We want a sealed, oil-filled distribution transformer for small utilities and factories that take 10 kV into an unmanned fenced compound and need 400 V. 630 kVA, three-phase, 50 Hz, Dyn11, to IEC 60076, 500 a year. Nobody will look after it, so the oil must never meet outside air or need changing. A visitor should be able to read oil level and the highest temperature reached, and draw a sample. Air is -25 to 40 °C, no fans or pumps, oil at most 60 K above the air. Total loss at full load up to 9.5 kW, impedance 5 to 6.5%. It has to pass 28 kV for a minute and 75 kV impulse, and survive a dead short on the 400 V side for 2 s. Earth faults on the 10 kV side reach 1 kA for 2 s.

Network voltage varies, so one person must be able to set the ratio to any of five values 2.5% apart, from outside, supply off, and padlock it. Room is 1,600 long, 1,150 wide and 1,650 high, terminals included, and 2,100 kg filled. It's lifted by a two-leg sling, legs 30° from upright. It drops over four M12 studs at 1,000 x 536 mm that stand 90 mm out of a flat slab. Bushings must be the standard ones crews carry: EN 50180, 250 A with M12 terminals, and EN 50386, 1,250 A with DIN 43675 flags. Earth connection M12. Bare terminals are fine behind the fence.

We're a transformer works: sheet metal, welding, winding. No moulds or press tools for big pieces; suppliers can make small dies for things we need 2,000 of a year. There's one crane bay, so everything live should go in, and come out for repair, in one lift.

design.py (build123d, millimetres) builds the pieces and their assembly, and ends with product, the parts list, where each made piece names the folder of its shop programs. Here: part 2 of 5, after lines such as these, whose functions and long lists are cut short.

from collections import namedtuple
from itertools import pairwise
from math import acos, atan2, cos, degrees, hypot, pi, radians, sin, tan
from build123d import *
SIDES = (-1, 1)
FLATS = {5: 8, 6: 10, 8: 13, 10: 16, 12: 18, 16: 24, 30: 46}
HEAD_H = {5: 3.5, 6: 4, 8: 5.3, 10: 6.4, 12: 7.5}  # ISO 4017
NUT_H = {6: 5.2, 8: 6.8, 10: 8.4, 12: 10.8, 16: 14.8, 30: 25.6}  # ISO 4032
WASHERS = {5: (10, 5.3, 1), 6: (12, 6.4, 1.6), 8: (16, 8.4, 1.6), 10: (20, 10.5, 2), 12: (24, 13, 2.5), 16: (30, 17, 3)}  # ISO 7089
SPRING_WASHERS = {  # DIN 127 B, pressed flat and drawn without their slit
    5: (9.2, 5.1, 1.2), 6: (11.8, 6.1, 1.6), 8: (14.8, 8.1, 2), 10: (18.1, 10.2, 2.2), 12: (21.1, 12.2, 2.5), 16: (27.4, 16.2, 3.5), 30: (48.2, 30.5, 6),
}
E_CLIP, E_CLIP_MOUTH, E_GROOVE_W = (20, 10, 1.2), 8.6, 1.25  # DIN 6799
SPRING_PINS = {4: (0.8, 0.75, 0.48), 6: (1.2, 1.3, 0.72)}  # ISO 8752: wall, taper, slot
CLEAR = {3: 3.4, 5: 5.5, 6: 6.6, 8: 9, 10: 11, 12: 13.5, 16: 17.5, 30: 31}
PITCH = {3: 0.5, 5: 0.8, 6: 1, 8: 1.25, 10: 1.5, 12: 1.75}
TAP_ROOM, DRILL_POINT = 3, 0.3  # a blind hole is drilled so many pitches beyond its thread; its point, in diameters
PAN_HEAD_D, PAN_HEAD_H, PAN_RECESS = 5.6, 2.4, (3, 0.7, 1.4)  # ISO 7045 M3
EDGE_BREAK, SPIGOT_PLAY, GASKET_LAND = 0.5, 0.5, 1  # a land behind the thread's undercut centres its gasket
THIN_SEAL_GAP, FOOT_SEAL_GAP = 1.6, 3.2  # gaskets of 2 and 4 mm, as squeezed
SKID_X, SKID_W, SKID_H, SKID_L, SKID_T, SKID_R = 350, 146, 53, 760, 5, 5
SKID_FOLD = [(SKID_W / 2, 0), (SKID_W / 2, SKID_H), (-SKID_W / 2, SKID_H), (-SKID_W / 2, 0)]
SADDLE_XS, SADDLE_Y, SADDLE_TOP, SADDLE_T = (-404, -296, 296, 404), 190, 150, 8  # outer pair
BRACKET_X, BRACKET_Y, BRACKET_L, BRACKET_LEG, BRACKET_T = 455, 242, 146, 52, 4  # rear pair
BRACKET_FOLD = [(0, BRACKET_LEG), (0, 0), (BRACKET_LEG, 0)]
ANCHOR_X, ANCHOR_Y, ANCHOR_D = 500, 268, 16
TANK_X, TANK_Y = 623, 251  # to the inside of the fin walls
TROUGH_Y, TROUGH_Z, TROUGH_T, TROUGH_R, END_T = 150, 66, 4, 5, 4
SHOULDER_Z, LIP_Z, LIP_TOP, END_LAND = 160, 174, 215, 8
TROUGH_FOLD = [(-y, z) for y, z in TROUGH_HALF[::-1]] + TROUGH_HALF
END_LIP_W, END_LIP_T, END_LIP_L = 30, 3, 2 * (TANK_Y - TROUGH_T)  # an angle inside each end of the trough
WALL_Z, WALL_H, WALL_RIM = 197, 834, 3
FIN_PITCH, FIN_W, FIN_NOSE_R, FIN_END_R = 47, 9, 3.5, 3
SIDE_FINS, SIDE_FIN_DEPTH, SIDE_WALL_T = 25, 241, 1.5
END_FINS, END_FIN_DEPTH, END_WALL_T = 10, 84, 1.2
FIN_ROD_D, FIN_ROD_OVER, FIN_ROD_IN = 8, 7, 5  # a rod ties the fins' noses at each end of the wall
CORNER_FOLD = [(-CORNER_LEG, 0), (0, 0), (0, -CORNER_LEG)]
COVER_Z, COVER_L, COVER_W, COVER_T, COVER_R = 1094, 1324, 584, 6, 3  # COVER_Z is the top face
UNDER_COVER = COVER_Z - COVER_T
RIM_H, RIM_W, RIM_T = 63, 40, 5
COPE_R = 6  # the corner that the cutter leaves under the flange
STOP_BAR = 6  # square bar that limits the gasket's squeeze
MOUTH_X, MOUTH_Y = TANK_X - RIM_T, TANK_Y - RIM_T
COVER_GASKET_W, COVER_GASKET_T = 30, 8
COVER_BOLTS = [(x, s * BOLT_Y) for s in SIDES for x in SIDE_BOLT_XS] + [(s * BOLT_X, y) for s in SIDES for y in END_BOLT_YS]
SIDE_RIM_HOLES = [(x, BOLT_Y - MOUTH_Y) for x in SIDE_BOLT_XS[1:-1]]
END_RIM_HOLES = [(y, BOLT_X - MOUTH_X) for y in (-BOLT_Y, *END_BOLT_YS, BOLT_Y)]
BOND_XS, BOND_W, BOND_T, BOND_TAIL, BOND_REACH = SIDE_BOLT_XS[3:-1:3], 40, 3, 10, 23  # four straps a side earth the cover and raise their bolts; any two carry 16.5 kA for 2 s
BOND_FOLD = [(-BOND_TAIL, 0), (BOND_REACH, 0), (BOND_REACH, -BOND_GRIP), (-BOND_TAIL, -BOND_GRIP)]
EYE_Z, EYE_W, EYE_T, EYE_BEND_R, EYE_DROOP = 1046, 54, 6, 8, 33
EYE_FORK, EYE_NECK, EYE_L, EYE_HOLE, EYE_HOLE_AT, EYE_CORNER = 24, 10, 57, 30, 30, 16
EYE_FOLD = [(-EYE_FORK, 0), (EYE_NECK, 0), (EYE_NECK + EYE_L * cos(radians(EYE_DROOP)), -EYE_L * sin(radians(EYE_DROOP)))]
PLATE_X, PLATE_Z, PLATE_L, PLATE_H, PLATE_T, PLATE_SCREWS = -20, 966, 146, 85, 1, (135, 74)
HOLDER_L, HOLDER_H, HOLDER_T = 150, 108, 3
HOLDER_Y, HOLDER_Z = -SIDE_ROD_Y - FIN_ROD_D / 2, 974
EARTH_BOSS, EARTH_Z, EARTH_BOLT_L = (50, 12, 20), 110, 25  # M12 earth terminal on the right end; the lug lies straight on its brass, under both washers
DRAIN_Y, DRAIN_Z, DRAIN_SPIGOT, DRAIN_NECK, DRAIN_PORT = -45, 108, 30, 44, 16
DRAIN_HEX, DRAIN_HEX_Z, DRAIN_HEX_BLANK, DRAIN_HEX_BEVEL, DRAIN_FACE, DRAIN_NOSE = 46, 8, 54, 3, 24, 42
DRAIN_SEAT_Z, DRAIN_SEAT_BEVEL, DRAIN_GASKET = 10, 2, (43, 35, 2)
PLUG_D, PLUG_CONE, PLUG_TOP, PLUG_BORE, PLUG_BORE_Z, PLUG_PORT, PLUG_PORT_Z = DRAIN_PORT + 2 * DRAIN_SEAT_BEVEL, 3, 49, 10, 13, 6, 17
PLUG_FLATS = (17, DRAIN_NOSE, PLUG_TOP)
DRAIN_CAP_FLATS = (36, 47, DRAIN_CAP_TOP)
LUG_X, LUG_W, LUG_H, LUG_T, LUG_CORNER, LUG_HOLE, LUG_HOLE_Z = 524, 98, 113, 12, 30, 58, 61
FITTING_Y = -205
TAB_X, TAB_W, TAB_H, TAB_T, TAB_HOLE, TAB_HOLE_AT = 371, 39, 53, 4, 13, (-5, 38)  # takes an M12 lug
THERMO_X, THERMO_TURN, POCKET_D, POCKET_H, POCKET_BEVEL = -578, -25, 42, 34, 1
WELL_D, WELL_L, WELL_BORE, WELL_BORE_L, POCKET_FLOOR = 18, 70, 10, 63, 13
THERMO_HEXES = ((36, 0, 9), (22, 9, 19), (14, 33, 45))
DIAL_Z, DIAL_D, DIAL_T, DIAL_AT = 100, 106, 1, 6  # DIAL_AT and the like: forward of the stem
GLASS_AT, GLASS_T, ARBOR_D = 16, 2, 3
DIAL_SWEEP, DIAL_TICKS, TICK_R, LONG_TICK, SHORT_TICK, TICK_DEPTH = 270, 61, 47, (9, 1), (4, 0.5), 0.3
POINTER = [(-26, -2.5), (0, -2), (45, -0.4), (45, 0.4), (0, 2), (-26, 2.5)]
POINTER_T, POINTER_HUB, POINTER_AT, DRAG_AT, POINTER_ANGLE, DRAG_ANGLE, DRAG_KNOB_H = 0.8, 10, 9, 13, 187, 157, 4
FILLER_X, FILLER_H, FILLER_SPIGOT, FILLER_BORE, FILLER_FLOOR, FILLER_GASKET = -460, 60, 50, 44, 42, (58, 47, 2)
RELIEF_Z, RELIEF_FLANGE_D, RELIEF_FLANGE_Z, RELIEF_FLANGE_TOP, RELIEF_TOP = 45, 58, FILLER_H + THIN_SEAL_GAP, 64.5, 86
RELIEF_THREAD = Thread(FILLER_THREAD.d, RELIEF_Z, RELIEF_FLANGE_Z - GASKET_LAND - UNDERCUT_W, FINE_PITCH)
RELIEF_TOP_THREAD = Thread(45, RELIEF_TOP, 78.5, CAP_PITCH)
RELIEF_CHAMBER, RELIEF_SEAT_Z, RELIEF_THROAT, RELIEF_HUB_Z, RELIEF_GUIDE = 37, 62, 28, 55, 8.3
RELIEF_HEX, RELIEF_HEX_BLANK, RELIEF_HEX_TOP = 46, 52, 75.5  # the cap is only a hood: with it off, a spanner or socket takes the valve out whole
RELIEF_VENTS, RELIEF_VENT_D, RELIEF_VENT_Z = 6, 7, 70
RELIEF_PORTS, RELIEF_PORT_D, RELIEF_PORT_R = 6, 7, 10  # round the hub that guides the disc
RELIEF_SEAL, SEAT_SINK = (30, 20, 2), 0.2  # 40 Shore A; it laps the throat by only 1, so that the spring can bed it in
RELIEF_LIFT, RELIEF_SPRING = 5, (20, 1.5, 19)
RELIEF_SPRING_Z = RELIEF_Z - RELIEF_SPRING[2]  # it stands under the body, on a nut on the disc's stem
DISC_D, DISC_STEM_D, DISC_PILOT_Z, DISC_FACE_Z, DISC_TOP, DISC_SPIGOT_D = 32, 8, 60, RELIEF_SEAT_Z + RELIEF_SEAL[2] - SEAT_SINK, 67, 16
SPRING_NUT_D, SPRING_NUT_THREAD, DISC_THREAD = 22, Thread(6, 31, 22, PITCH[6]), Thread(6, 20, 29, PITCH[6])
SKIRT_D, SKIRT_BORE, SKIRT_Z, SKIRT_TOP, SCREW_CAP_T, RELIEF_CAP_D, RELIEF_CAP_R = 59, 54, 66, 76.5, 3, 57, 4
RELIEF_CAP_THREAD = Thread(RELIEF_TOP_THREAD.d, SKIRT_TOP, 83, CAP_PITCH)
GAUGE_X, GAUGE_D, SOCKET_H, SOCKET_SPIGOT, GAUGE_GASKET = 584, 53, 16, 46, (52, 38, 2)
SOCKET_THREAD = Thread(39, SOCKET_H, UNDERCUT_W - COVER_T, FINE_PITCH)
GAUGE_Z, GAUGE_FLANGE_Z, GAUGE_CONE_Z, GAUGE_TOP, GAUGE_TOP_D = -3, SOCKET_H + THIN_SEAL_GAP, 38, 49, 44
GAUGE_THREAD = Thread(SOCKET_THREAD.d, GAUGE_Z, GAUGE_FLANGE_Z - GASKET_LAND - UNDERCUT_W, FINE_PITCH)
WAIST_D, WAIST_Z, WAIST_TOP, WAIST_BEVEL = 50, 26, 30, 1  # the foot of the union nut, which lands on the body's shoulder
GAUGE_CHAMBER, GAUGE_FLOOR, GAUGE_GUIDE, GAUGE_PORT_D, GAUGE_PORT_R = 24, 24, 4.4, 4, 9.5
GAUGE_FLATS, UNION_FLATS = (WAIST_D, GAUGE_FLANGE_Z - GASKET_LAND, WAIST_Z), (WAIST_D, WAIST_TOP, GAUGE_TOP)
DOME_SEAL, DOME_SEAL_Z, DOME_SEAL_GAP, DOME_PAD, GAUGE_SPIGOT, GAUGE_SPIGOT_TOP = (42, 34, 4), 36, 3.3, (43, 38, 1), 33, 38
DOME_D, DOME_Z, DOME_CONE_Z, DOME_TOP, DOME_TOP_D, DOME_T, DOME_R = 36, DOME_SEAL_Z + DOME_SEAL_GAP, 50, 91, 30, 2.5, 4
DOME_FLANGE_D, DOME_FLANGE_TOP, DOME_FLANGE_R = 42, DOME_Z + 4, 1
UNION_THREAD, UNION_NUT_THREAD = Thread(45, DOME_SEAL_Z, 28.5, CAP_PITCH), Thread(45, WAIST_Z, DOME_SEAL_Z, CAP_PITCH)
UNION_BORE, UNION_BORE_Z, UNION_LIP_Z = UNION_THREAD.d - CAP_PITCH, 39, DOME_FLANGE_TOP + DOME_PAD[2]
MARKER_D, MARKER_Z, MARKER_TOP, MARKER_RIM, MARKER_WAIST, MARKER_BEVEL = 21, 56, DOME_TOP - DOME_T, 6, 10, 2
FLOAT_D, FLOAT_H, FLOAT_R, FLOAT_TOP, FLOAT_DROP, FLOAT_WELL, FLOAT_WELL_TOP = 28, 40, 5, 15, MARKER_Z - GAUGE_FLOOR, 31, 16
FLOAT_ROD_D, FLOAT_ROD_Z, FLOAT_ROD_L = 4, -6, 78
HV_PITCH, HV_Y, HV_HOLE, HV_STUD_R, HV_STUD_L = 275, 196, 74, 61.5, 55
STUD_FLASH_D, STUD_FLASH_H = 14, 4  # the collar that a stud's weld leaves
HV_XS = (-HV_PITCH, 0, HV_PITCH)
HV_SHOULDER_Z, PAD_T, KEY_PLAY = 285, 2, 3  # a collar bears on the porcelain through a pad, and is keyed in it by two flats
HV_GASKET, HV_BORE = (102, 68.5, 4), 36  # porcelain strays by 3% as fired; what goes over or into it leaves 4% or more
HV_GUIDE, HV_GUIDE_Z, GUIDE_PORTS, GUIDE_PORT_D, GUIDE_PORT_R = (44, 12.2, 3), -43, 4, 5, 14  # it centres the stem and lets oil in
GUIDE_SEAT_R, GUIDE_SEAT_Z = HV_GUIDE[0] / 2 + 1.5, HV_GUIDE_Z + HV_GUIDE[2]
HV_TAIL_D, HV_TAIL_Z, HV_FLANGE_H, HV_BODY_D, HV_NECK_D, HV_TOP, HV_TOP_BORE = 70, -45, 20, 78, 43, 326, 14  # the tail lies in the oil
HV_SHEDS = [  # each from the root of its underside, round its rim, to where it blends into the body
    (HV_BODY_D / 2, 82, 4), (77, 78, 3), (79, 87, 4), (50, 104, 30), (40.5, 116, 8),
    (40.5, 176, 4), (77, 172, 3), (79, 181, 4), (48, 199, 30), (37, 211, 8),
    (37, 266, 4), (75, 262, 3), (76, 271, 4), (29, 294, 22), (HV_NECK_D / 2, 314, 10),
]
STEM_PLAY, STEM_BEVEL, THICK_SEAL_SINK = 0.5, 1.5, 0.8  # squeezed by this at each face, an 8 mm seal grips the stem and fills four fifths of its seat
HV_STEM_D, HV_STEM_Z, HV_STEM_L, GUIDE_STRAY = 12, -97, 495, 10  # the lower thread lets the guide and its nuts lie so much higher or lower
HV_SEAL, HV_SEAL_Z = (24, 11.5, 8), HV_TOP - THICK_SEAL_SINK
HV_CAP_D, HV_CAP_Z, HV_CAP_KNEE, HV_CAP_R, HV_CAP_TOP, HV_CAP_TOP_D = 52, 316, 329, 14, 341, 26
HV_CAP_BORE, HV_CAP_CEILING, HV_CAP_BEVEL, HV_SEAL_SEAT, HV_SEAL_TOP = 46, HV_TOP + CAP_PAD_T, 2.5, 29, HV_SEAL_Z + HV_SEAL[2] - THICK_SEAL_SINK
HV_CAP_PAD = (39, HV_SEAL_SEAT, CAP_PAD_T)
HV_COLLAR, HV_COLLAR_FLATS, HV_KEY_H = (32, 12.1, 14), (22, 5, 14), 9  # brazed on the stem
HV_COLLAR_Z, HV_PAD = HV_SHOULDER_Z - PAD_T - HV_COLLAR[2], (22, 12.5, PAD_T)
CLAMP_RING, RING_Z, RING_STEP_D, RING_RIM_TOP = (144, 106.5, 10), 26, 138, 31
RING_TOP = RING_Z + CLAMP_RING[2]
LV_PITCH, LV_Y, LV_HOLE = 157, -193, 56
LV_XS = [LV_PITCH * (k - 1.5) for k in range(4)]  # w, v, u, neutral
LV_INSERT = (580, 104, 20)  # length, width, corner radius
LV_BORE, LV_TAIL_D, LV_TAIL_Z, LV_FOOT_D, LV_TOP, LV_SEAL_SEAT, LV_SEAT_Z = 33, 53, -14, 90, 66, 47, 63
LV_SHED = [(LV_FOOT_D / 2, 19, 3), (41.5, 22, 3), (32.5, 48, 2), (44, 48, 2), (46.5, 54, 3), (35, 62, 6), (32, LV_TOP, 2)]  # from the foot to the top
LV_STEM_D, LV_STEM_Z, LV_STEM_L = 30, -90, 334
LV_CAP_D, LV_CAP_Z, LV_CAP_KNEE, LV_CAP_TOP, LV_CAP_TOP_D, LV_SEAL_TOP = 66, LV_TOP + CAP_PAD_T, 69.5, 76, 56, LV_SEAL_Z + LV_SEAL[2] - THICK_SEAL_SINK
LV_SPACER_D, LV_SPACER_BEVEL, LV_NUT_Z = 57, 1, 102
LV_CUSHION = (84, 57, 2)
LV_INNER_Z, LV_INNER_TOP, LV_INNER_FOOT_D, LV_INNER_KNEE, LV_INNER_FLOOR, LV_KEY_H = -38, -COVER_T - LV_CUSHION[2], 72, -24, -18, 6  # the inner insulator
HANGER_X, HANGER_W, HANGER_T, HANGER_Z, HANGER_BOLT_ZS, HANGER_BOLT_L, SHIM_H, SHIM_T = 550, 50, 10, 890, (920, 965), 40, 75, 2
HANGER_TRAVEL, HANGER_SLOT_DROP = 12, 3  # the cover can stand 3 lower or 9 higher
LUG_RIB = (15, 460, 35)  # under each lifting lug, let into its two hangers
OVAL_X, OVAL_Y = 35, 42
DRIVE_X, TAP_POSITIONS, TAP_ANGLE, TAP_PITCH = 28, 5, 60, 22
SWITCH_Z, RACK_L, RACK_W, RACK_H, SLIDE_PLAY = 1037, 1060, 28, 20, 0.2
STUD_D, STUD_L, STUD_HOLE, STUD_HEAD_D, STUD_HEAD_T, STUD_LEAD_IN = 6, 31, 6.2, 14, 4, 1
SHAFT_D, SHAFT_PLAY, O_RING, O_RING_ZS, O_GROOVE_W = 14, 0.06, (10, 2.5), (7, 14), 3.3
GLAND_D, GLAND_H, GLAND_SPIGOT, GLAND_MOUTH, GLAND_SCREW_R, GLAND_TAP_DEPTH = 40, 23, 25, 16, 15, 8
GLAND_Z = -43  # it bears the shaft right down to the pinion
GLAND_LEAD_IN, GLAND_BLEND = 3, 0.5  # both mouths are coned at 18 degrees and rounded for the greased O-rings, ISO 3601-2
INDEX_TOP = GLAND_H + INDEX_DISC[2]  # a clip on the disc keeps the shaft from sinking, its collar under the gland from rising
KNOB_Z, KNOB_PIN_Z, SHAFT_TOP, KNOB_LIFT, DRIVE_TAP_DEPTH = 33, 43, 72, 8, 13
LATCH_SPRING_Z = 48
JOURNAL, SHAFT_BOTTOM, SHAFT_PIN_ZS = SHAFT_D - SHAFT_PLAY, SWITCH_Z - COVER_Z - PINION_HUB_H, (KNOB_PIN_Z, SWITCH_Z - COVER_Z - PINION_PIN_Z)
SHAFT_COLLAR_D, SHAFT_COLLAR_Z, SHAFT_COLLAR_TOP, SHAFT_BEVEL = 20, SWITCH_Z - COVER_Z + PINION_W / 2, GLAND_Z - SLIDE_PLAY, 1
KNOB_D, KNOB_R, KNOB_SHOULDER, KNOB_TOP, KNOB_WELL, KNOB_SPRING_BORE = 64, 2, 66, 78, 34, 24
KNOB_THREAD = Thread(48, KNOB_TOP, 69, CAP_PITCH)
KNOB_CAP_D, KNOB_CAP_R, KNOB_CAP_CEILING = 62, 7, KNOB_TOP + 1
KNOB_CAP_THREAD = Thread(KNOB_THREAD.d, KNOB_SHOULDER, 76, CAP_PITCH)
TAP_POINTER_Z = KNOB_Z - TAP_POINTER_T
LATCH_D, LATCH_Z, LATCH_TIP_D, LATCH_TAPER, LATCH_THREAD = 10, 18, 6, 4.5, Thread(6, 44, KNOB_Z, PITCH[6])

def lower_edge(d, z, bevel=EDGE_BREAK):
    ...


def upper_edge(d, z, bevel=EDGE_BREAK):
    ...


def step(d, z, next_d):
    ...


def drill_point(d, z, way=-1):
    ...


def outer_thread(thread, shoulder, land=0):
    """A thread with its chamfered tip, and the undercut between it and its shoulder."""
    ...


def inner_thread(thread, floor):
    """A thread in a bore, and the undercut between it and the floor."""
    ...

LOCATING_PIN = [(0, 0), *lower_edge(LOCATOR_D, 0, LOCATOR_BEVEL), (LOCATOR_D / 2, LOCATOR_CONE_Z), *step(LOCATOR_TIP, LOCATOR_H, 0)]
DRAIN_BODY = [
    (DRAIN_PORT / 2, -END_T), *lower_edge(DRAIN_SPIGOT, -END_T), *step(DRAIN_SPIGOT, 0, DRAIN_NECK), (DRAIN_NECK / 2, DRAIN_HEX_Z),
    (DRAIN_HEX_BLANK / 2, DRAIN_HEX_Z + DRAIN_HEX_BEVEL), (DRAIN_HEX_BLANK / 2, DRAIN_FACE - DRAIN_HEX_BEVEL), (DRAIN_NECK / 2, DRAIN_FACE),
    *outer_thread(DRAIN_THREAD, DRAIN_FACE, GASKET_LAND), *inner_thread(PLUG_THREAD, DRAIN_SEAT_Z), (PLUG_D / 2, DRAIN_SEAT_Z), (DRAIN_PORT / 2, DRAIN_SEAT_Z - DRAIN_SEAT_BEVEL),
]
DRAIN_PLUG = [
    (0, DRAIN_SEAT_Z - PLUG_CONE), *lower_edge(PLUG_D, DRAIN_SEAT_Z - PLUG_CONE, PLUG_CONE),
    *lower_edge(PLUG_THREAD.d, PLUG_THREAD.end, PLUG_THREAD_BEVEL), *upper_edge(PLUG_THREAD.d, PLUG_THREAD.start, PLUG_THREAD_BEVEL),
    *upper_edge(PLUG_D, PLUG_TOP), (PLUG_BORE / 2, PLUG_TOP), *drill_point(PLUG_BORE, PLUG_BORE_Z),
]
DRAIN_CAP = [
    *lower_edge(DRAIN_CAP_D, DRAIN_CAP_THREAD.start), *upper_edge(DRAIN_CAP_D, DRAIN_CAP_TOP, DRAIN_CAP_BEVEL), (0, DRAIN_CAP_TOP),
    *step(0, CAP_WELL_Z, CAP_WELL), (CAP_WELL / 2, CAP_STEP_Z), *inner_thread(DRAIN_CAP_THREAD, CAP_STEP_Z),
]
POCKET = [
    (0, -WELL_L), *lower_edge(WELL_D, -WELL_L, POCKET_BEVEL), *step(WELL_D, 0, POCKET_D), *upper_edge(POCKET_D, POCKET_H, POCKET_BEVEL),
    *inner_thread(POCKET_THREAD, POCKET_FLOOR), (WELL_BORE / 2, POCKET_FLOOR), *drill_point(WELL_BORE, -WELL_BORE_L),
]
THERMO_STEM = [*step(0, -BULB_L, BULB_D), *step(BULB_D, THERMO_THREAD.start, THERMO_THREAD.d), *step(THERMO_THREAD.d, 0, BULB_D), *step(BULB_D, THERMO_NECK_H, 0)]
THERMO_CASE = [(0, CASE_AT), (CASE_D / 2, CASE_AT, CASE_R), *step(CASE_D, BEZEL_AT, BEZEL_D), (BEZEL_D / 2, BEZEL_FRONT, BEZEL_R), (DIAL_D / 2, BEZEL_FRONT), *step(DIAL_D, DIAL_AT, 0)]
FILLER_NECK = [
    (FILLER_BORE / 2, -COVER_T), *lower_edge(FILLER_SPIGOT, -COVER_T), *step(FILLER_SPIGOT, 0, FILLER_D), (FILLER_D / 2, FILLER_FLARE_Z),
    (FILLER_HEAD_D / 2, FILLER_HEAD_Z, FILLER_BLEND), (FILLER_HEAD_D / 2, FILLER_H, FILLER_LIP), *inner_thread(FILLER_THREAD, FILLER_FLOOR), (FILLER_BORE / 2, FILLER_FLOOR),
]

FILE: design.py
RELIEF_BODY = [
    (RELIEF_GUIDE / 2, RELIEF_Z), *outer_thread(RELIEF_THREAD, RELIEF_FLANGE_Z, GASKET_LAND), (RELIEF_FLANGE_D / 2, RELIEF_FLANGE_Z), (RELIEF_FLANGE_D / 2, RELIEF_FLANGE_TOP),
    (RELIEF_HEX_BLANK / 2, RELIEF_FLANGE_TOP), (RELIEF_HEX_BLANK / 2, RELIEF_HEX_TOP), *outer_thread(RELIEF_TOP_THREAD, RELIEF_HEX_TOP),
    (RELIEF_CHAMBER / 2, RELIEF_TOP), *step(RELIEF_CHAMBER, RELIEF_SEAT_Z, RELIEF_THROAT), *step(RELIEF_THROAT, RELIEF_HUB_Z, RELIEF_GUIDE),
]
RELIEF_DISC = [
    (0, DISC_THREAD.start), *outer_thread(DISC_THREAD, SPRING_NUT_THREAD.start), (DISC_STEM_D / 2, SPRING_NUT_THREAD.start),
    *step(DISC_STEM_D, DISC_PILOT_Z, RELIEF_SEAL[1]), *step(RELIEF_SEAL[1], DISC_FACE_Z, DISC_D),
    *step(DISC_D, DISC_TOP, DISC_SPIGOT_D), *upper_edge(DISC_SPIGOT_D, RELIEF_TOP - RELIEF_LIFT), (0, RELIEF_TOP - RELIEF_LIFT),
]
SPRING_NUT = [
    *step(SPRING_NUT_THREAD.d, SPRING_NUT_THREAD.end, SPRING_NUT_D), *step(SPRING_NUT_D, RELIEF_SPRING_Z, DISC_SPIGOT_D),
    *upper_edge(DISC_SPIGOT_D, SPRING_NUT_THREAD.start), (SPRING_NUT_THREAD.d / 2, SPRING_NUT_THREAD.start),
]
RELIEF_CAP = [
    *step(SKIRT_BORE, SKIRT_Z, SKIRT_D), (RELIEF_CAP_D / 2, RELIEF_TOP + SCREW_CAP_T, RELIEF_CAP_R), (0, RELIEF_TOP + SCREW_CAP_T),
    (0, RELIEF_TOP), *inner_thread(RELIEF_CAP_THREAD, RELIEF_TOP), (SKIRT_BORE / 2, SKIRT_TOP),
]
GAUGE_SOCKET = [*lower_edge(SOCKET_SPIGOT, -COVER_T), *step(SOCKET_SPIGOT, 0, GAUGE_D), *upper_edge(GAUGE_D, SOCKET_H), *inner_thread(SOCKET_THREAD, -COVER_T)]
GAUGE_BODY = [
    *step(GAUGE_GUIDE, FLOAT_WELL_TOP, FLOAT_WELL), (FLOAT_WELL / 2, GAUGE_Z), *outer_thread(GAUGE_THREAD, GAUGE_FLANGE_Z, GASKET_LAND), (GAUGE_D / 2, GAUGE_FLANGE_Z),
    *upper_edge(GAUGE_D, WAIST_Z, WAIST_BEVEL), *outer_thread(UNION_THREAD, WAIST_Z), (GAUGE_SPIGOT / 2, DOME_SEAL_Z),
    *step(GAUGE_SPIGOT, GAUGE_SPIGOT_TOP, GAUGE_CHAMBER), *step(GAUGE_CHAMBER, GAUGE_FLOOR, GAUGE_GUIDE),
]
GAUGE_NUT = [
    (WAIST_D / 2, WAIST_Z), (WAIST_D / 2, WAIST_TOP), (GAUGE_D / 2, WAIST_TOP + WAIST_BEVEL), (GAUGE_D / 2, GAUGE_CONE_Z), *step(GAUGE_TOP_D, GAUGE_TOP, DOME_PAD[1]),
    *step(DOME_PAD[1], UNION_LIP_Z, UNION_BORE), (UNION_BORE / 2, UNION_BORE_Z), *inner_thread(UNION_NUT_THREAD, UNION_BORE_Z),
]
DOME_OUTSIDE = [
    (DOME_FLANGE_D / 2, DOME_Z), (DOME_FLANGE_D / 2, DOME_FLANGE_TOP), (DOME_D / 2, DOME_FLANGE_TOP, DOME_FLANGE_R),
    (DOME_D / 2, DOME_CONE_Z), (DOME_TOP_D / 2, DOME_TOP, DOME_R), (0, DOME_TOP),
]
DOME_INSIDE = [(0, MARKER_TOP), (DOME_TOP_D / 2 - DOME_T, MARKER_TOP, DOME_R - DOME_T), (DOME_D / 2 - DOME_T, DOME_CONE_Z), (DOME_D / 2 - DOME_T, DOME_Z)]
MARKER = [
    *step(FLOAT_ROD_D, MARKER_Z, MARKER_D), (MARKER_D / 2, MARKER_Z + MARKER_RIM), (MARKER_WAIST / 2, MARKER_Z + MARKER_RIM + MARKER_BEVEL),
    (MARKER_WAIST / 2, MARKER_TOP - MARKER_RIM - MARKER_BEVEL), (MARKER_D / 2, MARKER_TOP - MARKER_RIM), *step(MARKER_D, MARKER_TOP, 0), *drill_point(FLOAT_ROD_D, FLOAT_ROD_Z + FLOAT_ROD_L, 1),
]
FLOAT = [(0, FLOAT_TOP - FLOAT_H), (FLOAT_D / 2, FLOAT_TOP - FLOAT_H, FLOAT_R), (FLOAT_D / 2, FLOAT_TOP, FLOAT_R), (FLOAT_ROD_D / 2, FLOAT_TOP), *step(FLOAT_ROD_D, FLOAT_ROD_Z, 0)]
WELD_STUD = [*step(0, 0, STUD_FLASH_D), *upper_edge(STUD_FLASH_D, STUD_FLASH_H, (STUD_FLASH_D - 10) / 2), *upper_edge(10, HV_STUD_L, 1), (0, HV_STUD_L)]
HV_INSULATOR = [
    *step(HV_BORE, GUIDE_SEAT_Z, 2 * GUIDE_SEAT_R), (GUIDE_SEAT_R, HV_TAIL_Z), (HV_TAIL_D / 2 - 5, HV_TAIL_Z, 3), (HV_TAIL_D / 2, HV_TAIL_Z + 10, 10), (HV_TAIL_D / 2, FOOT_SEAL_GAP),
    (HV_GASKET[0] / 2, FOOT_SEAL_GAP, 2), (HV_GASKET[0] / 2, HV_FLANGE_H, 2), (HV_BODY_D / 2, HV_FLANGE_H, 2), *HV_SHEDS,
    (HV_NECK_D / 2, HV_TOP, 2), (HV_TOP_BORE / 2, HV_TOP), *step(HV_TOP_BORE, HV_SHOULDER_Z, HV_BORE),
]
STEPPED_RING = [*step(CLAMP_RING[1], RING_Z, CLAMP_RING[0]), *step(CLAMP_RING[0], RING_RIM_TOP, RING_STEP_D), *step(RING_STEP_D, RING_TOP, CLAMP_RING[1])]
HV_CAP = [
    *step(HV_CAP_BORE, HV_CAP_Z, HV_CAP_D), (HV_CAP_D / 2, HV_CAP_KNEE, HV_CAP_R), *step(HV_CAP_TOP_D, HV_CAP_TOP, HV_STEM_D + STEM_PLAY),
    *step(HV_STEM_D + STEM_PLAY, HV_SEAL_TOP, HV_SEAL_SEAT), (HV_SEAL_SEAT / 2, HV_CAP_CEILING), *upper_edge(HV_CAP_BORE, HV_CAP_CEILING, HV_CAP_BEVEL)[::-1],
]
LV_INSULATOR = [
    (LV_BORE / 2, LV_TAIL_Z), (LV_TAIL_D / 2, LV_TAIL_Z, 2), (LV_TAIL_D / 2, FOOT_SEAL_GAP), (LV_FOOT_D / 2, FOOT_SEAL_GAP, 1.5), *LV_SHED,
    (LV_SEAL_SEAT / 2, LV_TOP), *step(LV_SEAL_SEAT, LV_SEAT_Z, LV_BORE),
]
LV_INNER_INSULATOR = [
    (LV_BORE / 2, LV_INNER_Z), (LV_INNER_FOOT_D / 2, LV_INNER_Z, 3), (LV_CUSHION[0] / 2, LV_INNER_KNEE, 6), (LV_CUSHION[0] / 2, LV_INNER_TOP, 2),
    (LV_CUSHION[1] / 2, LV_INNER_TOP), (LV_CUSHION[1] / 2, LV_INNER_FLOOR, 1), (LV_BORE / 2, LV_INNER_FLOOR),
]
LV_CAP = [*step(LV_SEAL_SEAT, LV_CAP_Z, LV_CAP_D), (LV_CAP_D / 2, LV_CAP_KNEE), *step(LV_CAP_TOP_D, LV_CAP_TOP, LV_STEM_D + STEM_PLAY), *step(LV_STEM_D + STEM_PLAY, LV_SEAL_TOP, LV_SEAL_SEAT)]
LV_SPACER = [
    ((LV_STEM_D + STEM_PLAY) / 2, LV_CAP_TOP), *lower_edge(LV_SPACER_D, LV_CAP_TOP, LV_SPACER_BEVEL),
    *upper_edge(LV_SPACER_D, LV_NUT_Z, LV_SPACER_BEVEL), ((LV_STEM_D + STEM_PLAY) / 2, LV_NUT_Z),
]
TAP_STUD = [(0, -STUD_HEAD_T), *lower_edge(STUD_HEAD_D, -STUD_HEAD_T, STUD_LEAD_IN), *step(STUD_HEAD_D, 0, STUD_D), *upper_edge(STUD_D, STUD_L), (0, STUD_L)]
GLAND = [
    (GLAND_MOUTH / 2, GLAND_Z, GLAND_BLEND), *lower_edge(GLAND_SPIGOT, GLAND_Z), *step(GLAND_SPIGOT, 0, GLAND_D), *upper_edge(GLAND_D, GLAND_H),
    (GLAND_MOUTH / 2, GLAND_H, GLAND_BLEND), (SHAFT_D / 2, GLAND_H - GLAND_LEAD_IN, GLAND_BLEND), (SHAFT_D / 2, GLAND_Z + GLAND_LEAD_IN, GLAND_BLEND),
]
TAP_SHAFT = [
    (0, SHAFT_BOTTOM), *lower_edge(JOURNAL, SHAFT_BOTTOM, SHAFT_BEVEL), *step(JOURNAL, SHAFT_COLLAR_Z, SHAFT_COLLAR_D), *step(SHAFT_COLLAR_D, SHAFT_COLLAR_TOP, JOURNAL),
    *[corner for z in O_RING_ZS for corner in (*step(JOURNAL, z - O_GROOVE_W / 2, O_RING[0]), *step(O_RING[0], z + O_GROOVE_W / 2, JOURNAL))],
    *step(JOURNAL, INDEX_TOP, E_CLIP[1]), *step(E_CLIP[1], INDEX_TOP + E_GROOVE_W, JOURNAL),
    (JOURNAL / 2, SHAFT_TOP - 2 * SHAFT_BEVEL), (JOURNAL / 2 - SHAFT_BEVEL, SHAFT_TOP), (0, SHAFT_TOP),
]
KNOB = [
    ((SHAFT_D + SLIDE_PLAY) / 2, KNOB_Z), (KNOB_D / 2, KNOB_Z, KNOB_R), (KNOB_D / 2, KNOB_SHOULDER), *outer_thread(KNOB_THREAD, KNOB_SHOULDER), (KNOB_WELL / 2, KNOB_TOP),
    *step(KNOB_WELL, SHAFT_TOP - KNOB_LIFT, KNOB_SPRING_BORE), *step(KNOB_SPRING_BORE, LATCH_SPRING_Z, SHAFT_D + SLIDE_PLAY),
]
KNOB_CAP = [
    (KNOB_D / 2, KNOB_SHOULDER), (KNOB_CAP_D / 2, KNOB_CAP_CEILING + SCREW_CAP_T, KNOB_CAP_R), (0, KNOB_CAP_CEILING + SCREW_CAP_T),
    (0, KNOB_CAP_CEILING), *inner_thread(KNOB_CAP_THREAD, KNOB_CAP_CEILING),
]
LATCH_PIN = [*step(0, LATCH_Z, LATCH_TIP_D), (LATCH_D / 2, LATCH_Z + LATCH_TAPER), (LATCH_D / 2, TAP_POINTER_Z), *outer_thread(LATCH_THREAD, TAP_POINTER_Z), (0, LATCH_THREAD.start)]


# ======== Sketches and plain shapes that many pieces share


def outline(corners, plane=Plane.XZ):
    with BuildSketch(plane) as sketch:
        Polygon(*[corner[:2] for corner in corners], align=None)
        for u, v, *radius in corners:
            if radius:
                fillet(sketch.vertices().sort_by_distance((u, v, 0))[0], radius[0])
    return sketch.sketch


def folded(path, thickness, radius, plane):
    """The section of a sheet that lies to the left of path, bent to this inside radius."""
    ways = [(Vector(b) - Vector(a)).normalized() for a, b in pairwise(path)]
    near, far = [], []
    for point, before, after in zip(path, ways[:1] + ways, ways + ways[-1:]):
        across = Vector(point) + (before + after).rotate(Axis.Z, 90) * thickness / (1 + before.dot(after))
        turn = before.cross(after).Z
        bent = abs(turn) > 1e-6
        near.append((*point, *[radius + thickness * (turn > 0)] * bent))
        far.append((across.X, across.Y, *[radius + thickness * (turn < 0)] * bent))
    return outline(near + far[::-1], plane)


def circles(points, diameter, plane=Plane.XY):
    with BuildSketch(plane) as sketch:
        with Locations(*points):
            Circle(diameter / 2)
    return sketch.sketch


def oval(radius, swell):
    """An outline round the limb, its front pushed out by swell."""
    with BuildSketch() as sketch:
        with Locations((0, -swell / 2)):
            RectangleRounded(2 * (OVAL_X + radius), 2 * (OVAL_Y + radius) + swell, radius)
    return sketch.sketch


def oval_band(inner, outer, swell):
    with BuildSketch() as sketch:
        add(oval(outer, swell))
        add(oval(inner, swell), mode=Mode.SUBTRACT)
    return sketch.sketch


def spanner_flats(across, start, end):
    """What two flats take off a round piece."""
    with BuildPart() as cut:
        with Locations(*[(side * across, 0, (start + end) / 2) for side in SIDES]):
            Box(across, 2 * across, end - start)
    return cut.part


def hexagon(across, start, end):
    """A hexagon with its corners turned off at 30 degrees."""
    corner = across / 2 / cos(pi / 6) + 0.1
    bevel = (corner - across / 2) * tan(pi / 6)
    face = across / 2 - 0.05
    with BuildPart() as part:
        with BuildSketch(Plane.XY.offset(start)):
            RegularPolygon(across / 2, 6, major_radius=False)
        extrude(amount=end - start)
        revolve(outline([(0, start), (face, start), (corner, start + bevel), (corner, end - bevel), (face, end), (0, end)]), Axis.Z, mode=Mode.INTERSECT)
    return part.part


def turned(profile):
    with BuildPart() as part:
        revolve(outline(profile), Axis.Z)
    return part.part


def ring(outside, bore, thickness):
    with BuildPart() as part:
        with BuildSketch():
            Circle(outside / 2)
            Circle(bore / 2, mode=Mode.SUBTRACT)
        extrude(amount=thickness)
    return part.part


def rod(diameter, length, bevel=0):
    with BuildPart() as part:
        with BuildSketch():
            Circle(diameter / 2)
        extrude(amount=length)
        if bevel:
            chamfer(part.edges().filter_by(GeomType.CIRCLE), bevel)
    return part.part


def slab(length, width, height):
    with BuildPart() as part:
        with BuildSketch():
            Rectangle(length, width)
        extrude(amount=height)
    return part.part


def tapped_hole(d, depth):
    """What drill and tap take out below z = 0."""
    core, floor = d - PITCH[d], -depth - TAP_ROOM * PITCH[d]
    return turned([(0, 0), (0, floor - DRILL_POINT * core), (core / 2, floor), (core / 2, -depth), (d / 2, -depth), (d / 2, 0)])


def spring(outside, wire, length):
    return ring(outside, outside - 2 * wire, length)


# ======== Bought parts


def make_bolt(d, length):
    with BuildPart() as bolt:
        extrude(circles([(0, 0)], d), -length)
        chamfer(bolt.edges().sort_by(Axis.Z)[0], 0.6)
        add(hexagon(FLATS[d], 0, HEAD_H[d]))
    return bolt.part


def make_nut(d, heights=NUT_H):
    with BuildPart() as nut:
        add(hexagon(FLATS[d], 0, heights[d]))
        Hole(d / 2)
    return nut.part


def make_washer(d):
    return ring(*WASHERS[d])


def make_lock_washer(d):
    return ring(*SPRING_WASHERS[d])


def make_plate_screw():
    with BuildPart() as screw:
        extrude(circles([(0, 0)], PAN_HEAD_D), PAN_HEAD_H)
        fillet(screw.edges().sort_by(Axis.Z)[-1], PAN_HEAD_H / 2)
        extrude(circles([(0, 0)], 3), -4)
        with Locations(*[Location((0, 0, PAN_HEAD_H), angle) for angle in (0, 90)]):
            Box(*PAN_RECESS, align=(Align.CENTER, Align.CENTER, Align.MAX), mode=Mode.SUBTRACT)
    return screw.part


def make_threaded_rod(d, length):
    with BuildPart() as stud:
        extrude(circles([(0, 0)], d), -length)
        chamfer(stud.edges().filter_by(GeomType.CIRCLE), 0.6)
    return stud.part


def make_weld_stud():
    return turned(WELD_STUD)


def make_spring_pin(d, length):
    wall, taper, slot = SPRING_PINS[d]
    with BuildPart() as pin:
        with Locations((0, 0, -length / 2)):
            Cylinder(d / 2, length)
            chamfer(pin.edges().filter_by(GeomType.CIRCLE), taper, 0.5 * wall)
            Cylinder(d / 2 - wall, length, mode=Mode.SUBTRACT)
        with Locations((0, -d / 2, -length / 2)):
            Box(slot, d, length, mode=Mode.SUBTRACT)
    return pin.part


def make_e_clip():
    with BuildPart() as clip:
        add(ring(*E_CLIP))
        Box(E_CLIP[0], E_CLIP_MOUTH, E_CLIP[2], align=(Align.MIN, Align.CENTER, Align.MIN), mode=Mode.SUBTRACT)
    return clip.part


def make_o_ring():
    bore, cord = O_RING
    with BuildPart() as seal:
        Torus((bore + cord) / 2, cord / 2)
    return seal.part


def make_float():
    return turned(FLOAT)


def make_thermometer():
    with BuildPart() as case:
        revolve(outline(THERMO_STEM), Axis.Z)
        for size in THERMO_HEXES:
            add(hexagon(*size))
        with Locations(Location((0, 0, DIAL_Z), (90, 0, 0))):
            add(turned(THERMO_CASE))
    return case.part


def make_thermometer_dial():
    with BuildPart() as dial:
        add(ring(DIAL_D, ARBOR_D + 0.1, DIAL_T))
        with BuildSketch(Plane.XY.offset(DIAL_T)):
            for count, tick in ((DIAL_TICKS, SHORT_TICK), (DIAL_TICKS // 5 + 1, LONG_TICK)):
                with PolarLocations(TICK_R, count, 90 - DIAL_SWEEP / 2, DIAL_SWEEP, endpoint=True):
                    Rectangle(*tick, align=(Align.MAX, Align.CENTER))
        extrude(amount=-TICK_DEPTH, mode=Mode.SUBTRACT)
    return dial.part


def make_thermometer_glass():
    return ring(DIAL_D, ARBOR_D + 0.1, GLASS_T)


def make_thermometer_hand():
    with BuildPart() as hand:
        extrude(outline(POINTER, Plane.XY), POINTER_T)
        extrude(circles([(0, 0)], POINTER_HUB), POINTER_T)
        extrude(circles([(0, 0)], ARBOR_D), DIAL_AT - POINTER_AT)
    return hand.part


def make_maximum_hand():
    outside = GLASS_AT + GLASS_T - DRAG_AT
    with BuildPart() as hand:
        extrude(outline(POINTER, Plane.XY), POINTER_T)
        extrude(circles([(0, 0)], POINTER_HUB), GLASS_AT - DRAG_AT)
        extrude(circles([(0, 0)], ARBOR_D), outside)
        extrude(circles([(0, 0)], POINTER_HUB, Plane.XY.offset(outside)), DRAG_KNOB_H)
    return hand.part


# ======== Undercarriage and tank


def skid_channel():
    with BuildPart() as channel:
        extrude(folded(SKID_FOLD, SKID_T, SKID_R, Plane.XZ), SKID_L / 2, both=True)
    return channel.part


def make_skid():
    """The cut edges of its ends are broken."""
    with BuildPart() as skid:
        add(skid_channel())
        chamfer(skid.faces().filter_by(Axis.Y).edges(), EDGE_BREAK)
    return skid.part

def make_saddle():
    top, seat, radius = SADDLE_TOP - SKID_H, TROUGH_Z - SKID_H, TROUGH_R + TROUGH_T
    half = [(SADDLE_Y, 0), (SADDLE_Y, top), (TROUGH_Y, top), (TROUGH_Y, seat, radius)]
    with BuildPart() as saddle:
        extrude(outline(half + [(-y, *rest) for y, *rest in half[::-1]], Plane.YZ), SADDLE_T / 2, both=True)
    return saddle.part


def make_right_bracket():
    with BuildPart() as bracket:
        extrude(folded(BRACKET_FOLD, BRACKET_T, BRACKET_T, Plane.YZ), BRACKET_L / 2, both=True)
        with Locations((ANCHOR_X - BRACKET_X, ANCHOR_Y - BRACKET_Y)):
            Hole(ANCHOR_D / 2)
    return bracket.part


def make_left_bracket():
    with BuildPart() as bracket:
        mirror(make_right_bracket(), Plane.YZ)
    return bracket.part


def make_trough():
    with BuildPart() as trough:
        extrude(folded(TROUGH_FOLD, TROUGH_T, TROUGH_R, Plane.YZ), TANK_X, both=True)
    return trough.part


def end_blank():
    """It stands out beyond the trough as a land for the fillet weld."""
    rim = [(TROUGH_Y, TROUGH_Z), (TROUGH_Y, SHOULDER_Z), (TANK_Y, LIP_Z), (TANK_Y, WALL_Z + END_LAND)]
    half = [(y + END_LAND, z - END_LAND - TROUGH_Z) for y, z in rim]
    with BuildPart() as end:
        extrude(outline(half + [(-y, z) for y, z in half[::-1]], Plane.YZ), END_T / 2, both=True)
    return end.part


def drain_end_blank():
    with BuildPart() as end:
        add(end_blank())
        extrude(circles([(DRAIN_Y, DRAIN_Z - TROUGH_Z)], DRAIN_SPIGOT + SPIGOT_PLAY, Plane.YZ), END_T, both=True, mode=Mode.SUBTRACT)
    return end.part


def dressed_end(blank, side):
    """Its outline is broken on both faces, but for the inner top edge, on which the end wall stands."""
    with BuildPart() as end:
        add(blank)
        rims = ShapeList(edge for face in end.faces().filter_by(Axis.X) for edge in face.outer_wire().edges())
        chamfer(rims.sort_by_distance((-side * END_T / 2, 0, WALL_Z - TROUGH_Z))[1:], EDGE_BREAK)
    return end.part


def make_trough_end():
    return dressed_end(end_blank(), 1)


def make_drain_end():
    return dressed_end(drain_end_blank(), -1)


def fin(depth, inset):
    """One fin's outside, or its hollow if inset by the strip's thickness."""
    with BuildPart() as body:
        with BuildSketch() as section:
            Rectangle(FIN_W - 2 * inset, depth - inset, align=(Align.CENTER, Align.MIN))
            fillet(section.vertices().group_by(Axis.Y)[-1], FIN_NOSE_R - inset)
        extrude(amount=WALL_H)
        with BuildSketch(Plane.XZ):
            with Locations((0, WALL_H / 2)):
                RectangleRounded(FIN_W - 2 * inset, WALL_H - 2 * (WALL_RIM + inset), FIN_END_R - inset)
        extrude(amount=-depth, mode=Mode.INTERSECT)
    return body.part


def fin_wall(length, count, depth, thickness):
    """Hollow fins toward +y, open to the oil."""
    # The fins' roots are folded square
    outside, hollow = fin(depth, 0), fin(depth, thickness)
    with BuildPart() as wall:
        with BuildSketch():
            Rectangle(length, thickness, align=(Align.CENTER, Align.MIN))
        extrude(amount=WALL_H)
        with GridLocations(FIN_PITCH, 0, count, 1):
            add(outside)
            add(hollow, mode=Mode.SUBTRACT)
    return wall.part


def make_side_wall():
    return fin_wall(2 * TANK_X, SIDE_FINS, SIDE_FIN_DEPTH, SIDE_WALL_T)


def make_end_wall():
    return fin_wall(2 * TANK_Y, END_FINS, END_FIN_DEPTH, END_WALL_T)


def fin_rod(count):
    with BuildPart() as tie:
        Cylinder(FIN_ROD_D / 2, (count - 1) * FIN_PITCH + 2 * FIN_ROD_OVER)
    return tie.part


def make_side_fin_rod():
    return fin_rod(SIDE_FINS)


def make_end_fin_rod():
    return fin_rod(END_FINS)


def make_corner_strip():
    with BuildPart() as strip:
        extrude(folded(CORNER_FOLD, END_WALL_T, END_WALL_T, Plane.XY), WALL_H)
    return strip.part


def make_end_lip():
    """The end wall laps its upright leg; its flat leg keeps the trough's end from bowing under the fins' roots."""
    section = [(0, 0), (0, END_LIP_W), (END_LIP_T, END_LIP_W), (END_LIP_T, END_LIP_T), (END_LIP_W, END_LIP_T), (END_LIP_W, 0)]
    with BuildPart() as lip:
        extrude(outline(section, Plane.YZ), END_LIP_L / 2, both=True)
    return lip.part


def rim_section():
    """The angle, with its heel at the origin, its flange toward +y."""
    return outline([(0, 0), (0, -RIM_H), (RIM_T, -RIM_H), (RIM_T, -RIM_T), (RIM_W, -RIM_T), (RIM_W, 0)], Plane.YZ)


def make_side_rim():
    with BuildPart() as rim:
        extrude(rim_section(), MOUTH_X, both=True)
        with Locations(*SIDE_RIM_HOLES):
            Hole(CLEAR[8] / 2)
    return rim.part


def make_end_rim():
    """Its flange runs on to the corners; its leg is coped back to the tank."""
    with BuildPart() as rim:
        extrude(rim_section(), MOUTH_Y + RIM_W, both=True)
        with BuildSketch(Plane.XZ):
            with Locations(*[(side * (TANK_Y + RIM_W), -RIM_T - RIM_H) for side in SIDES]):
                RectangleRounded(2 * RIM_W, 2 * RIM_H, COPE_R)
        extrude(amount=-RIM_T, mode=Mode.SUBTRACT)
        with Locations(*END_RIM_HOLES):
            Hole(CLEAR[8] / 2)
    return rim.part


def make_side_stop_bar():
    return slab(2 * (MOUTH_X + STOP_BAR), STOP_BAR, STOP_BAR)


def make_end_stop_bar():
    return slab(2 * MOUTH_Y, STOP_BAR, STOP_BAR)


def make_lashing_eye():
    """Forked round the rim's corner, which lies at the origin, and bent down."""
    slope = Plane(Pos(EYE_NECK, 0) * Rot(0, EYE_DROOP, 0))
    with BuildPart() as eye:
        extrude(folded(EYE_FOLD, EYE_T, EYE_BEND_R, Plane.XZ), EYE_W / 2, both=True)
        extrude(outline([(0, 0), (-EYE_W, EYE_W), (-EYE_W, -EYE_W)], Plane.XY), EYE_T, mode=Mode.SUBTRACT)
        chamfer(eye.edges().filter_by(Axis((0, 0, 0), slope.z_dir)).group_by(Axis.X)[-1], EYE_CORNER)
        extrude(circles([(EYE_HOLE_AT, 0)], EYE_HOLE, slope), EYE_T, mode=Mode.SUBTRACT)
    return eye.part


def make_plate_holder():
    with BuildPart() as holder:
        with BuildSketch():
            Rectangle(HOLDER_L, HOLDER_H)
            with Locations((0, PLATE_Z - HOLDER_Z)), GridLocations(*PLATE_SCREWS, 2, 2):
                Circle(3 / 2, mode=Mode.SUBTRACT)
        extrude(amount=HOLDER_T)
    return holder.part


def make_rating_plate():
    with BuildPart() as plate:
        with BuildSketch():
            RectangleRounded(PLATE_L, PLATE_H, PLATE_T)
            with GridLocations(*PLATE_SCREWS, 2, 2):
                Circle(CLEAR[3] / 2, mode=Mode.SUBTRACT)
        extrude(amount=PLATE_T)
    return plate.part


def make_locating_pin():
    return turned(LOCATING_PIN)


def make_earth_boss():
    return ring(*EARTH_BOSS)


def make_drain_body():
    with BuildPart() as body:
        revolve(outline(DRAIN_BODY), Axis.Z)
        with BuildSketch():
            RegularPolygon(DRAIN_HEX / 2, 6, major_radius=False)
        extrude(amount=2 * DRAIN_FACE, both=True, mode=Mode.INTERSECT)
    return body.part


def make_drain_plug():
    """Backed off its cone, it lets oil through the cross port and out of its bore."""
    with BuildPart() as plug:
        revolve(outline(DRAIN_PLUG), Axis.Z)
        add(spanner_flats(*PLUG_FLATS), mode=Mode.SUBTRACT)
        extrude(circles([(0, PLUG_PORT_Z)], PLUG_PORT, Plane.XZ), PLUG_D, both=True, mode=Mode.SUBTRACT)
    return plug.part


def make_drain_cap():
    with BuildPart() as cap:
        revolve(outline(DRAIN_CAP), Axis.Z)
        add(spanner_flats(*DRAIN_CAP_FLATS), mode=Mode.SUBTRACT)
    return cap.part


def make_drain_gasket():
    return ring(*DRAIN_GASKET)


# ======== Cover and its fittings


def make_cover_gasket():
    length, width = 2 * (MOUTH_X + RIM_W), 2 * (MOUTH_Y + RIM_W)
    with BuildPart() as gasket:
        with BuildSketch():
            Rectangle(length, width)
            RectangleRounded(length - 2 * COVER_GASKET_W, width - 2 * COVER_GASKET_W, COVER_GASKET_T, mode=Mode.SUBTRACT)
            with Locations(*COVER_BOLTS):
                Circle(CLEAR[8] / 2, mode=Mode.SUBTRACT)
        extrude(amount=COVER_GASKET_T)
    return gasket.part


def cover_blank():
    openings = (
        (COVER_BOLTS, CLEAR[8]),
        ([(x, HV_Y) for x in HV_XS], HV_HOLE),
        ([(DRIVE_X, 0)], GLAND_SPIGOT + SPIGOT_PLAY),
        ([(THERMO_X, FITTING_Y)], WELL_D + SPIGOT_PLAY),
        ([(FILLER_X, FITTING_Y)], FILLER_SPIGOT + SPIGOT_PLAY),
        ([(GAUGE_X, FITTING_Y)], SOCKET_SPIGOT + SPIGOT_PLAY),
    )
    with BuildPart() as cover:
        with BuildSketch():
            RectangleRounded(COVER_L, COVER_W, COVER_R)
            for places, diameter in openings:
                with Locations(*places):
                    Circle(diameter / 2, mode=Mode.SUBTRACT)
            with Locations((0, LV_Y)):
                RectangleRounded(*LV_INSERT, mode=Mode.SUBTRACT)
        extrude(amount=COVER_T)
    return cover.part


def make_cover():
    """Its outline is broken on both faces."""
    with BuildPart() as cover:
        add(cover_blank())
        chamfer([edge for face in cover.faces().filter_by(Axis.Z) for edge in face.outer_wire().edges()], EDGE_BREAK)
    return cover.part


def make_cover_insert():
    """Non-magnetic and welded in flush, so that no ring of iron closes round one LV stem."""
    with BuildPart() as insert:
        with BuildSketch():
            RectangleRounded(*LV_INSERT)
            with Locations(*[(x, 0) for x in LV_XS]):
                Circle(LV_HOLE / 2, mode=Mode.SUBTRACT)
        extrude(amount=COVER_T)
    return insert.part


def make_lifting_lug():
    with BuildPart() as lug:
        with BuildSketch(Plane.XZ) as plate:
            Rectangle(LUG_W, LUG_H, align=(Align.CENTER, Align.MIN))
            chamfer(plate.vertices().group_by(Axis.Y)[-1], LUG_CORNER)
            with Locations((0, LUG_HOLE_Z)):
                Circle(LUG_HOLE / 2, mode=Mode.SUBTRACT)
        extrude(amount=LUG_T / 2, both=True)
    return lug.part


def make_earth_tab():
    with BuildPart() as tab:
        with BuildSketch(Plane.XZ) as plate:
            Rectangle(TAB_W, TAB_H, align=(Align.CENTER, Align.MIN))
            fillet(plate.vertices().group_by(Axis.Y)[-1], TAB_T / 2)
            with Locations(TAB_HOLE_AT):
                Circle(TAB_HOLE / 2, mode=Mode.SUBTRACT)
        extrude(amount=TAB_T / 2, both=True)
    return tab.part


def make_bonding_strap():
    """Folded round the edges of cover and rim, it carries the earth past their paint and the gasket."""
    with BuildPart() as strap:
        extrude(folded(BOND_FOLD, BOND_T, BOND_T, Plane.YZ), BOND_W / 2, both=True)
        Hole(CLEAR[8] / 2)
    return strap.part


def make_hanger():
    """Forked round the lug's rib at the top."""
    with BuildPart() as hanger:
        with BuildSketch(Plane.XZ):
            with Locations((0, UNDER_COVER)):
                Rectangle(HANGER_W, UNDER_COVER - HANGER_Z, align=(Align.CENTER, Align.MAX))
                Rectangle(LUG_RIB[0] + SPIGOT_PLAY, LUG_RIB[2], align=(Align.CENTER, Align.MAX), mode=Mode.SUBTRACT)
            with Locations(*[(0, z - HANGER_SLOT_DROP) for z in HANGER_BOLT_ZS]):
                SlotCenterToCenter(HANGER_TRAVEL, CLEAR[12], rotation=90, mode=Mode.SUBTRACT)
        extrude(amount=-HANGER_T)
    return hanger.part


def make_hanger_shim():
    with BuildPart() as shim:
        with BuildSketch(Plane.XZ):
            with Locations((0, sum(HANGER_BOLT_ZS) / 2)):
                Rectangle(HANGER_W, SHIM_H)
            with Locations(*[(0, z) for z in HANGER_BOLT_ZS]):
                Circle(CLEAR[12] / 2, mode=Mode.SUBTRACT)
        extrude(amount=-SHIM_T)
    return shim.part


def make_lug_rib():
    return slab(*LUG_RIB)


def make_thermometer_pocket():
    return turned(POCKET)


def make_filler_neck():
    return turned(FILLER_NECK)


def make_filler_gasket():
    return ring(*FILLER_GASKET)


def make_relief_body():
    with BuildPart() as body:
        revolve(outline(RELIEF_BODY), Axis.Z)
        with BuildSketch(Plane.XY.offset(RELIEF_FLANGE_TOP)):
            Circle(RELIEF_FLANGE_D / 2)
            RegularPolygon(RELIEF_HEX / 2, 6, major_radius=False, mode=Mode.SUBTRACT)
        extrude(amount=RELIEF_TOP, mode=Mode.SUBTRACT)
        for k in range(RELIEF_VENTS // 2):
            across = Plane.XZ.rotated((0, 0, k * 360 / RELIEF_VENTS))
            extrude(circles([(0, RELIEF_VENT_Z)], RELIEF_VENT_D, across), RELIEF_FLANGE_D, both=True, mode=Mode.SUBTRACT)
        with PolarLocations(RELIEF_PORT_R, RELIEF_PORTS):
            Hole(RELIEF_PORT_D / 2)
    return body.part


def make_relief_disc():
    return turned(RELIEF_DISC)


def make_spring_nut():
    return turned(SPRING_NUT)


def make_relief_seal():
    return ring(*RELIEF_SEAL)


def make_relief_spring():
    return spring(*RELIEF_SPRING)


def make_relief_cap():
    return turned(RELIEF_CAP)


def make_gauge_socket():
    return turned(GAUGE_SOCKET)


def make_gauge_gasket():
    return ring(*GAUGE_GASKET)


def make_gauge_body():
    with BuildPart() as body:
        revolve(outline(GAUGE_BODY), Axis.Z)
        add(spanner_flats(*GAUGE_FLATS), mode=Mode.SUBTRACT)
        with PolarLocations(GAUGE_PORT_R, 2):
            Hole(GAUGE_PORT_D / 2)
    return body.part


def make_gauge_nut():
    with BuildPart() as nut:
        revolve(outline(GAUGE_NUT), Axis.Z)
        add(spanner_flats(*UNION_FLATS), mode=Mode.SUBTRACT)
    return nut.part


def make_sight_glass():
    return turned(DOME_OUTSIDE + DOME_INSIDE)


def make_glass_seal():
    return ring(*DOME_SEAL)


def make_glass_pad():
    return ring(*DOME_PAD)


def make_level_marker():
    return turned(MARKER)


def make_float_rod():
    return rod(FLOAT_ROD_D - 0.1, FLOAT_ROD_L)


# ======== Bushings


def make_hv_insulator():
    """Two cheeks at the top of its bore keep the stem's collar from turning."""
    with BuildPart() as insulator:
        revolve(outline(HV_INSULATOR), Axis.Z)
        with BuildSketch(Plane.XY.offset(HV_SHOULDER_Z)):
            Circle(HV_BORE / 2)
            Rectangle(HV_COLLAR_FLATS[0] + KEY_PLAY, HV_BORE, mode=Mode.SUBTRACT)
        extrude(amount=-HV_KEY_H)
    return insulator.part


def make_hv_gasket():
    return ring(*HV_GASKET)


def make_hv_stem():
    return rod(HV_STEM_D, HV_STEM_L, STEM_BEVEL)


def collar(size, flats):
    with BuildPart() as part:
        add(ring(*size))
        add(spanner_flats(*flats), mode=Mode.SUBTRACT)
    return part.part


def make_hv_collar():
    return collar(HV_COLLAR, HV_COLLAR_FLATS)


def make_hv_pad():
    return ring(*HV_PAD)


def make_hv_guide():
    with BuildPart() as guide:
        add(ring(*HV_GUIDE))
        with PolarLocations(GUIDE_PORT_R, GUIDE_PORTS):
            Hole(GUIDE_PORT_D / 2)
    return guide.part


def make_hv_seal():
    return ring(*HV_SEAL)


def make_hv_cap_pad():
    return ring(*HV_CAP_PAD)
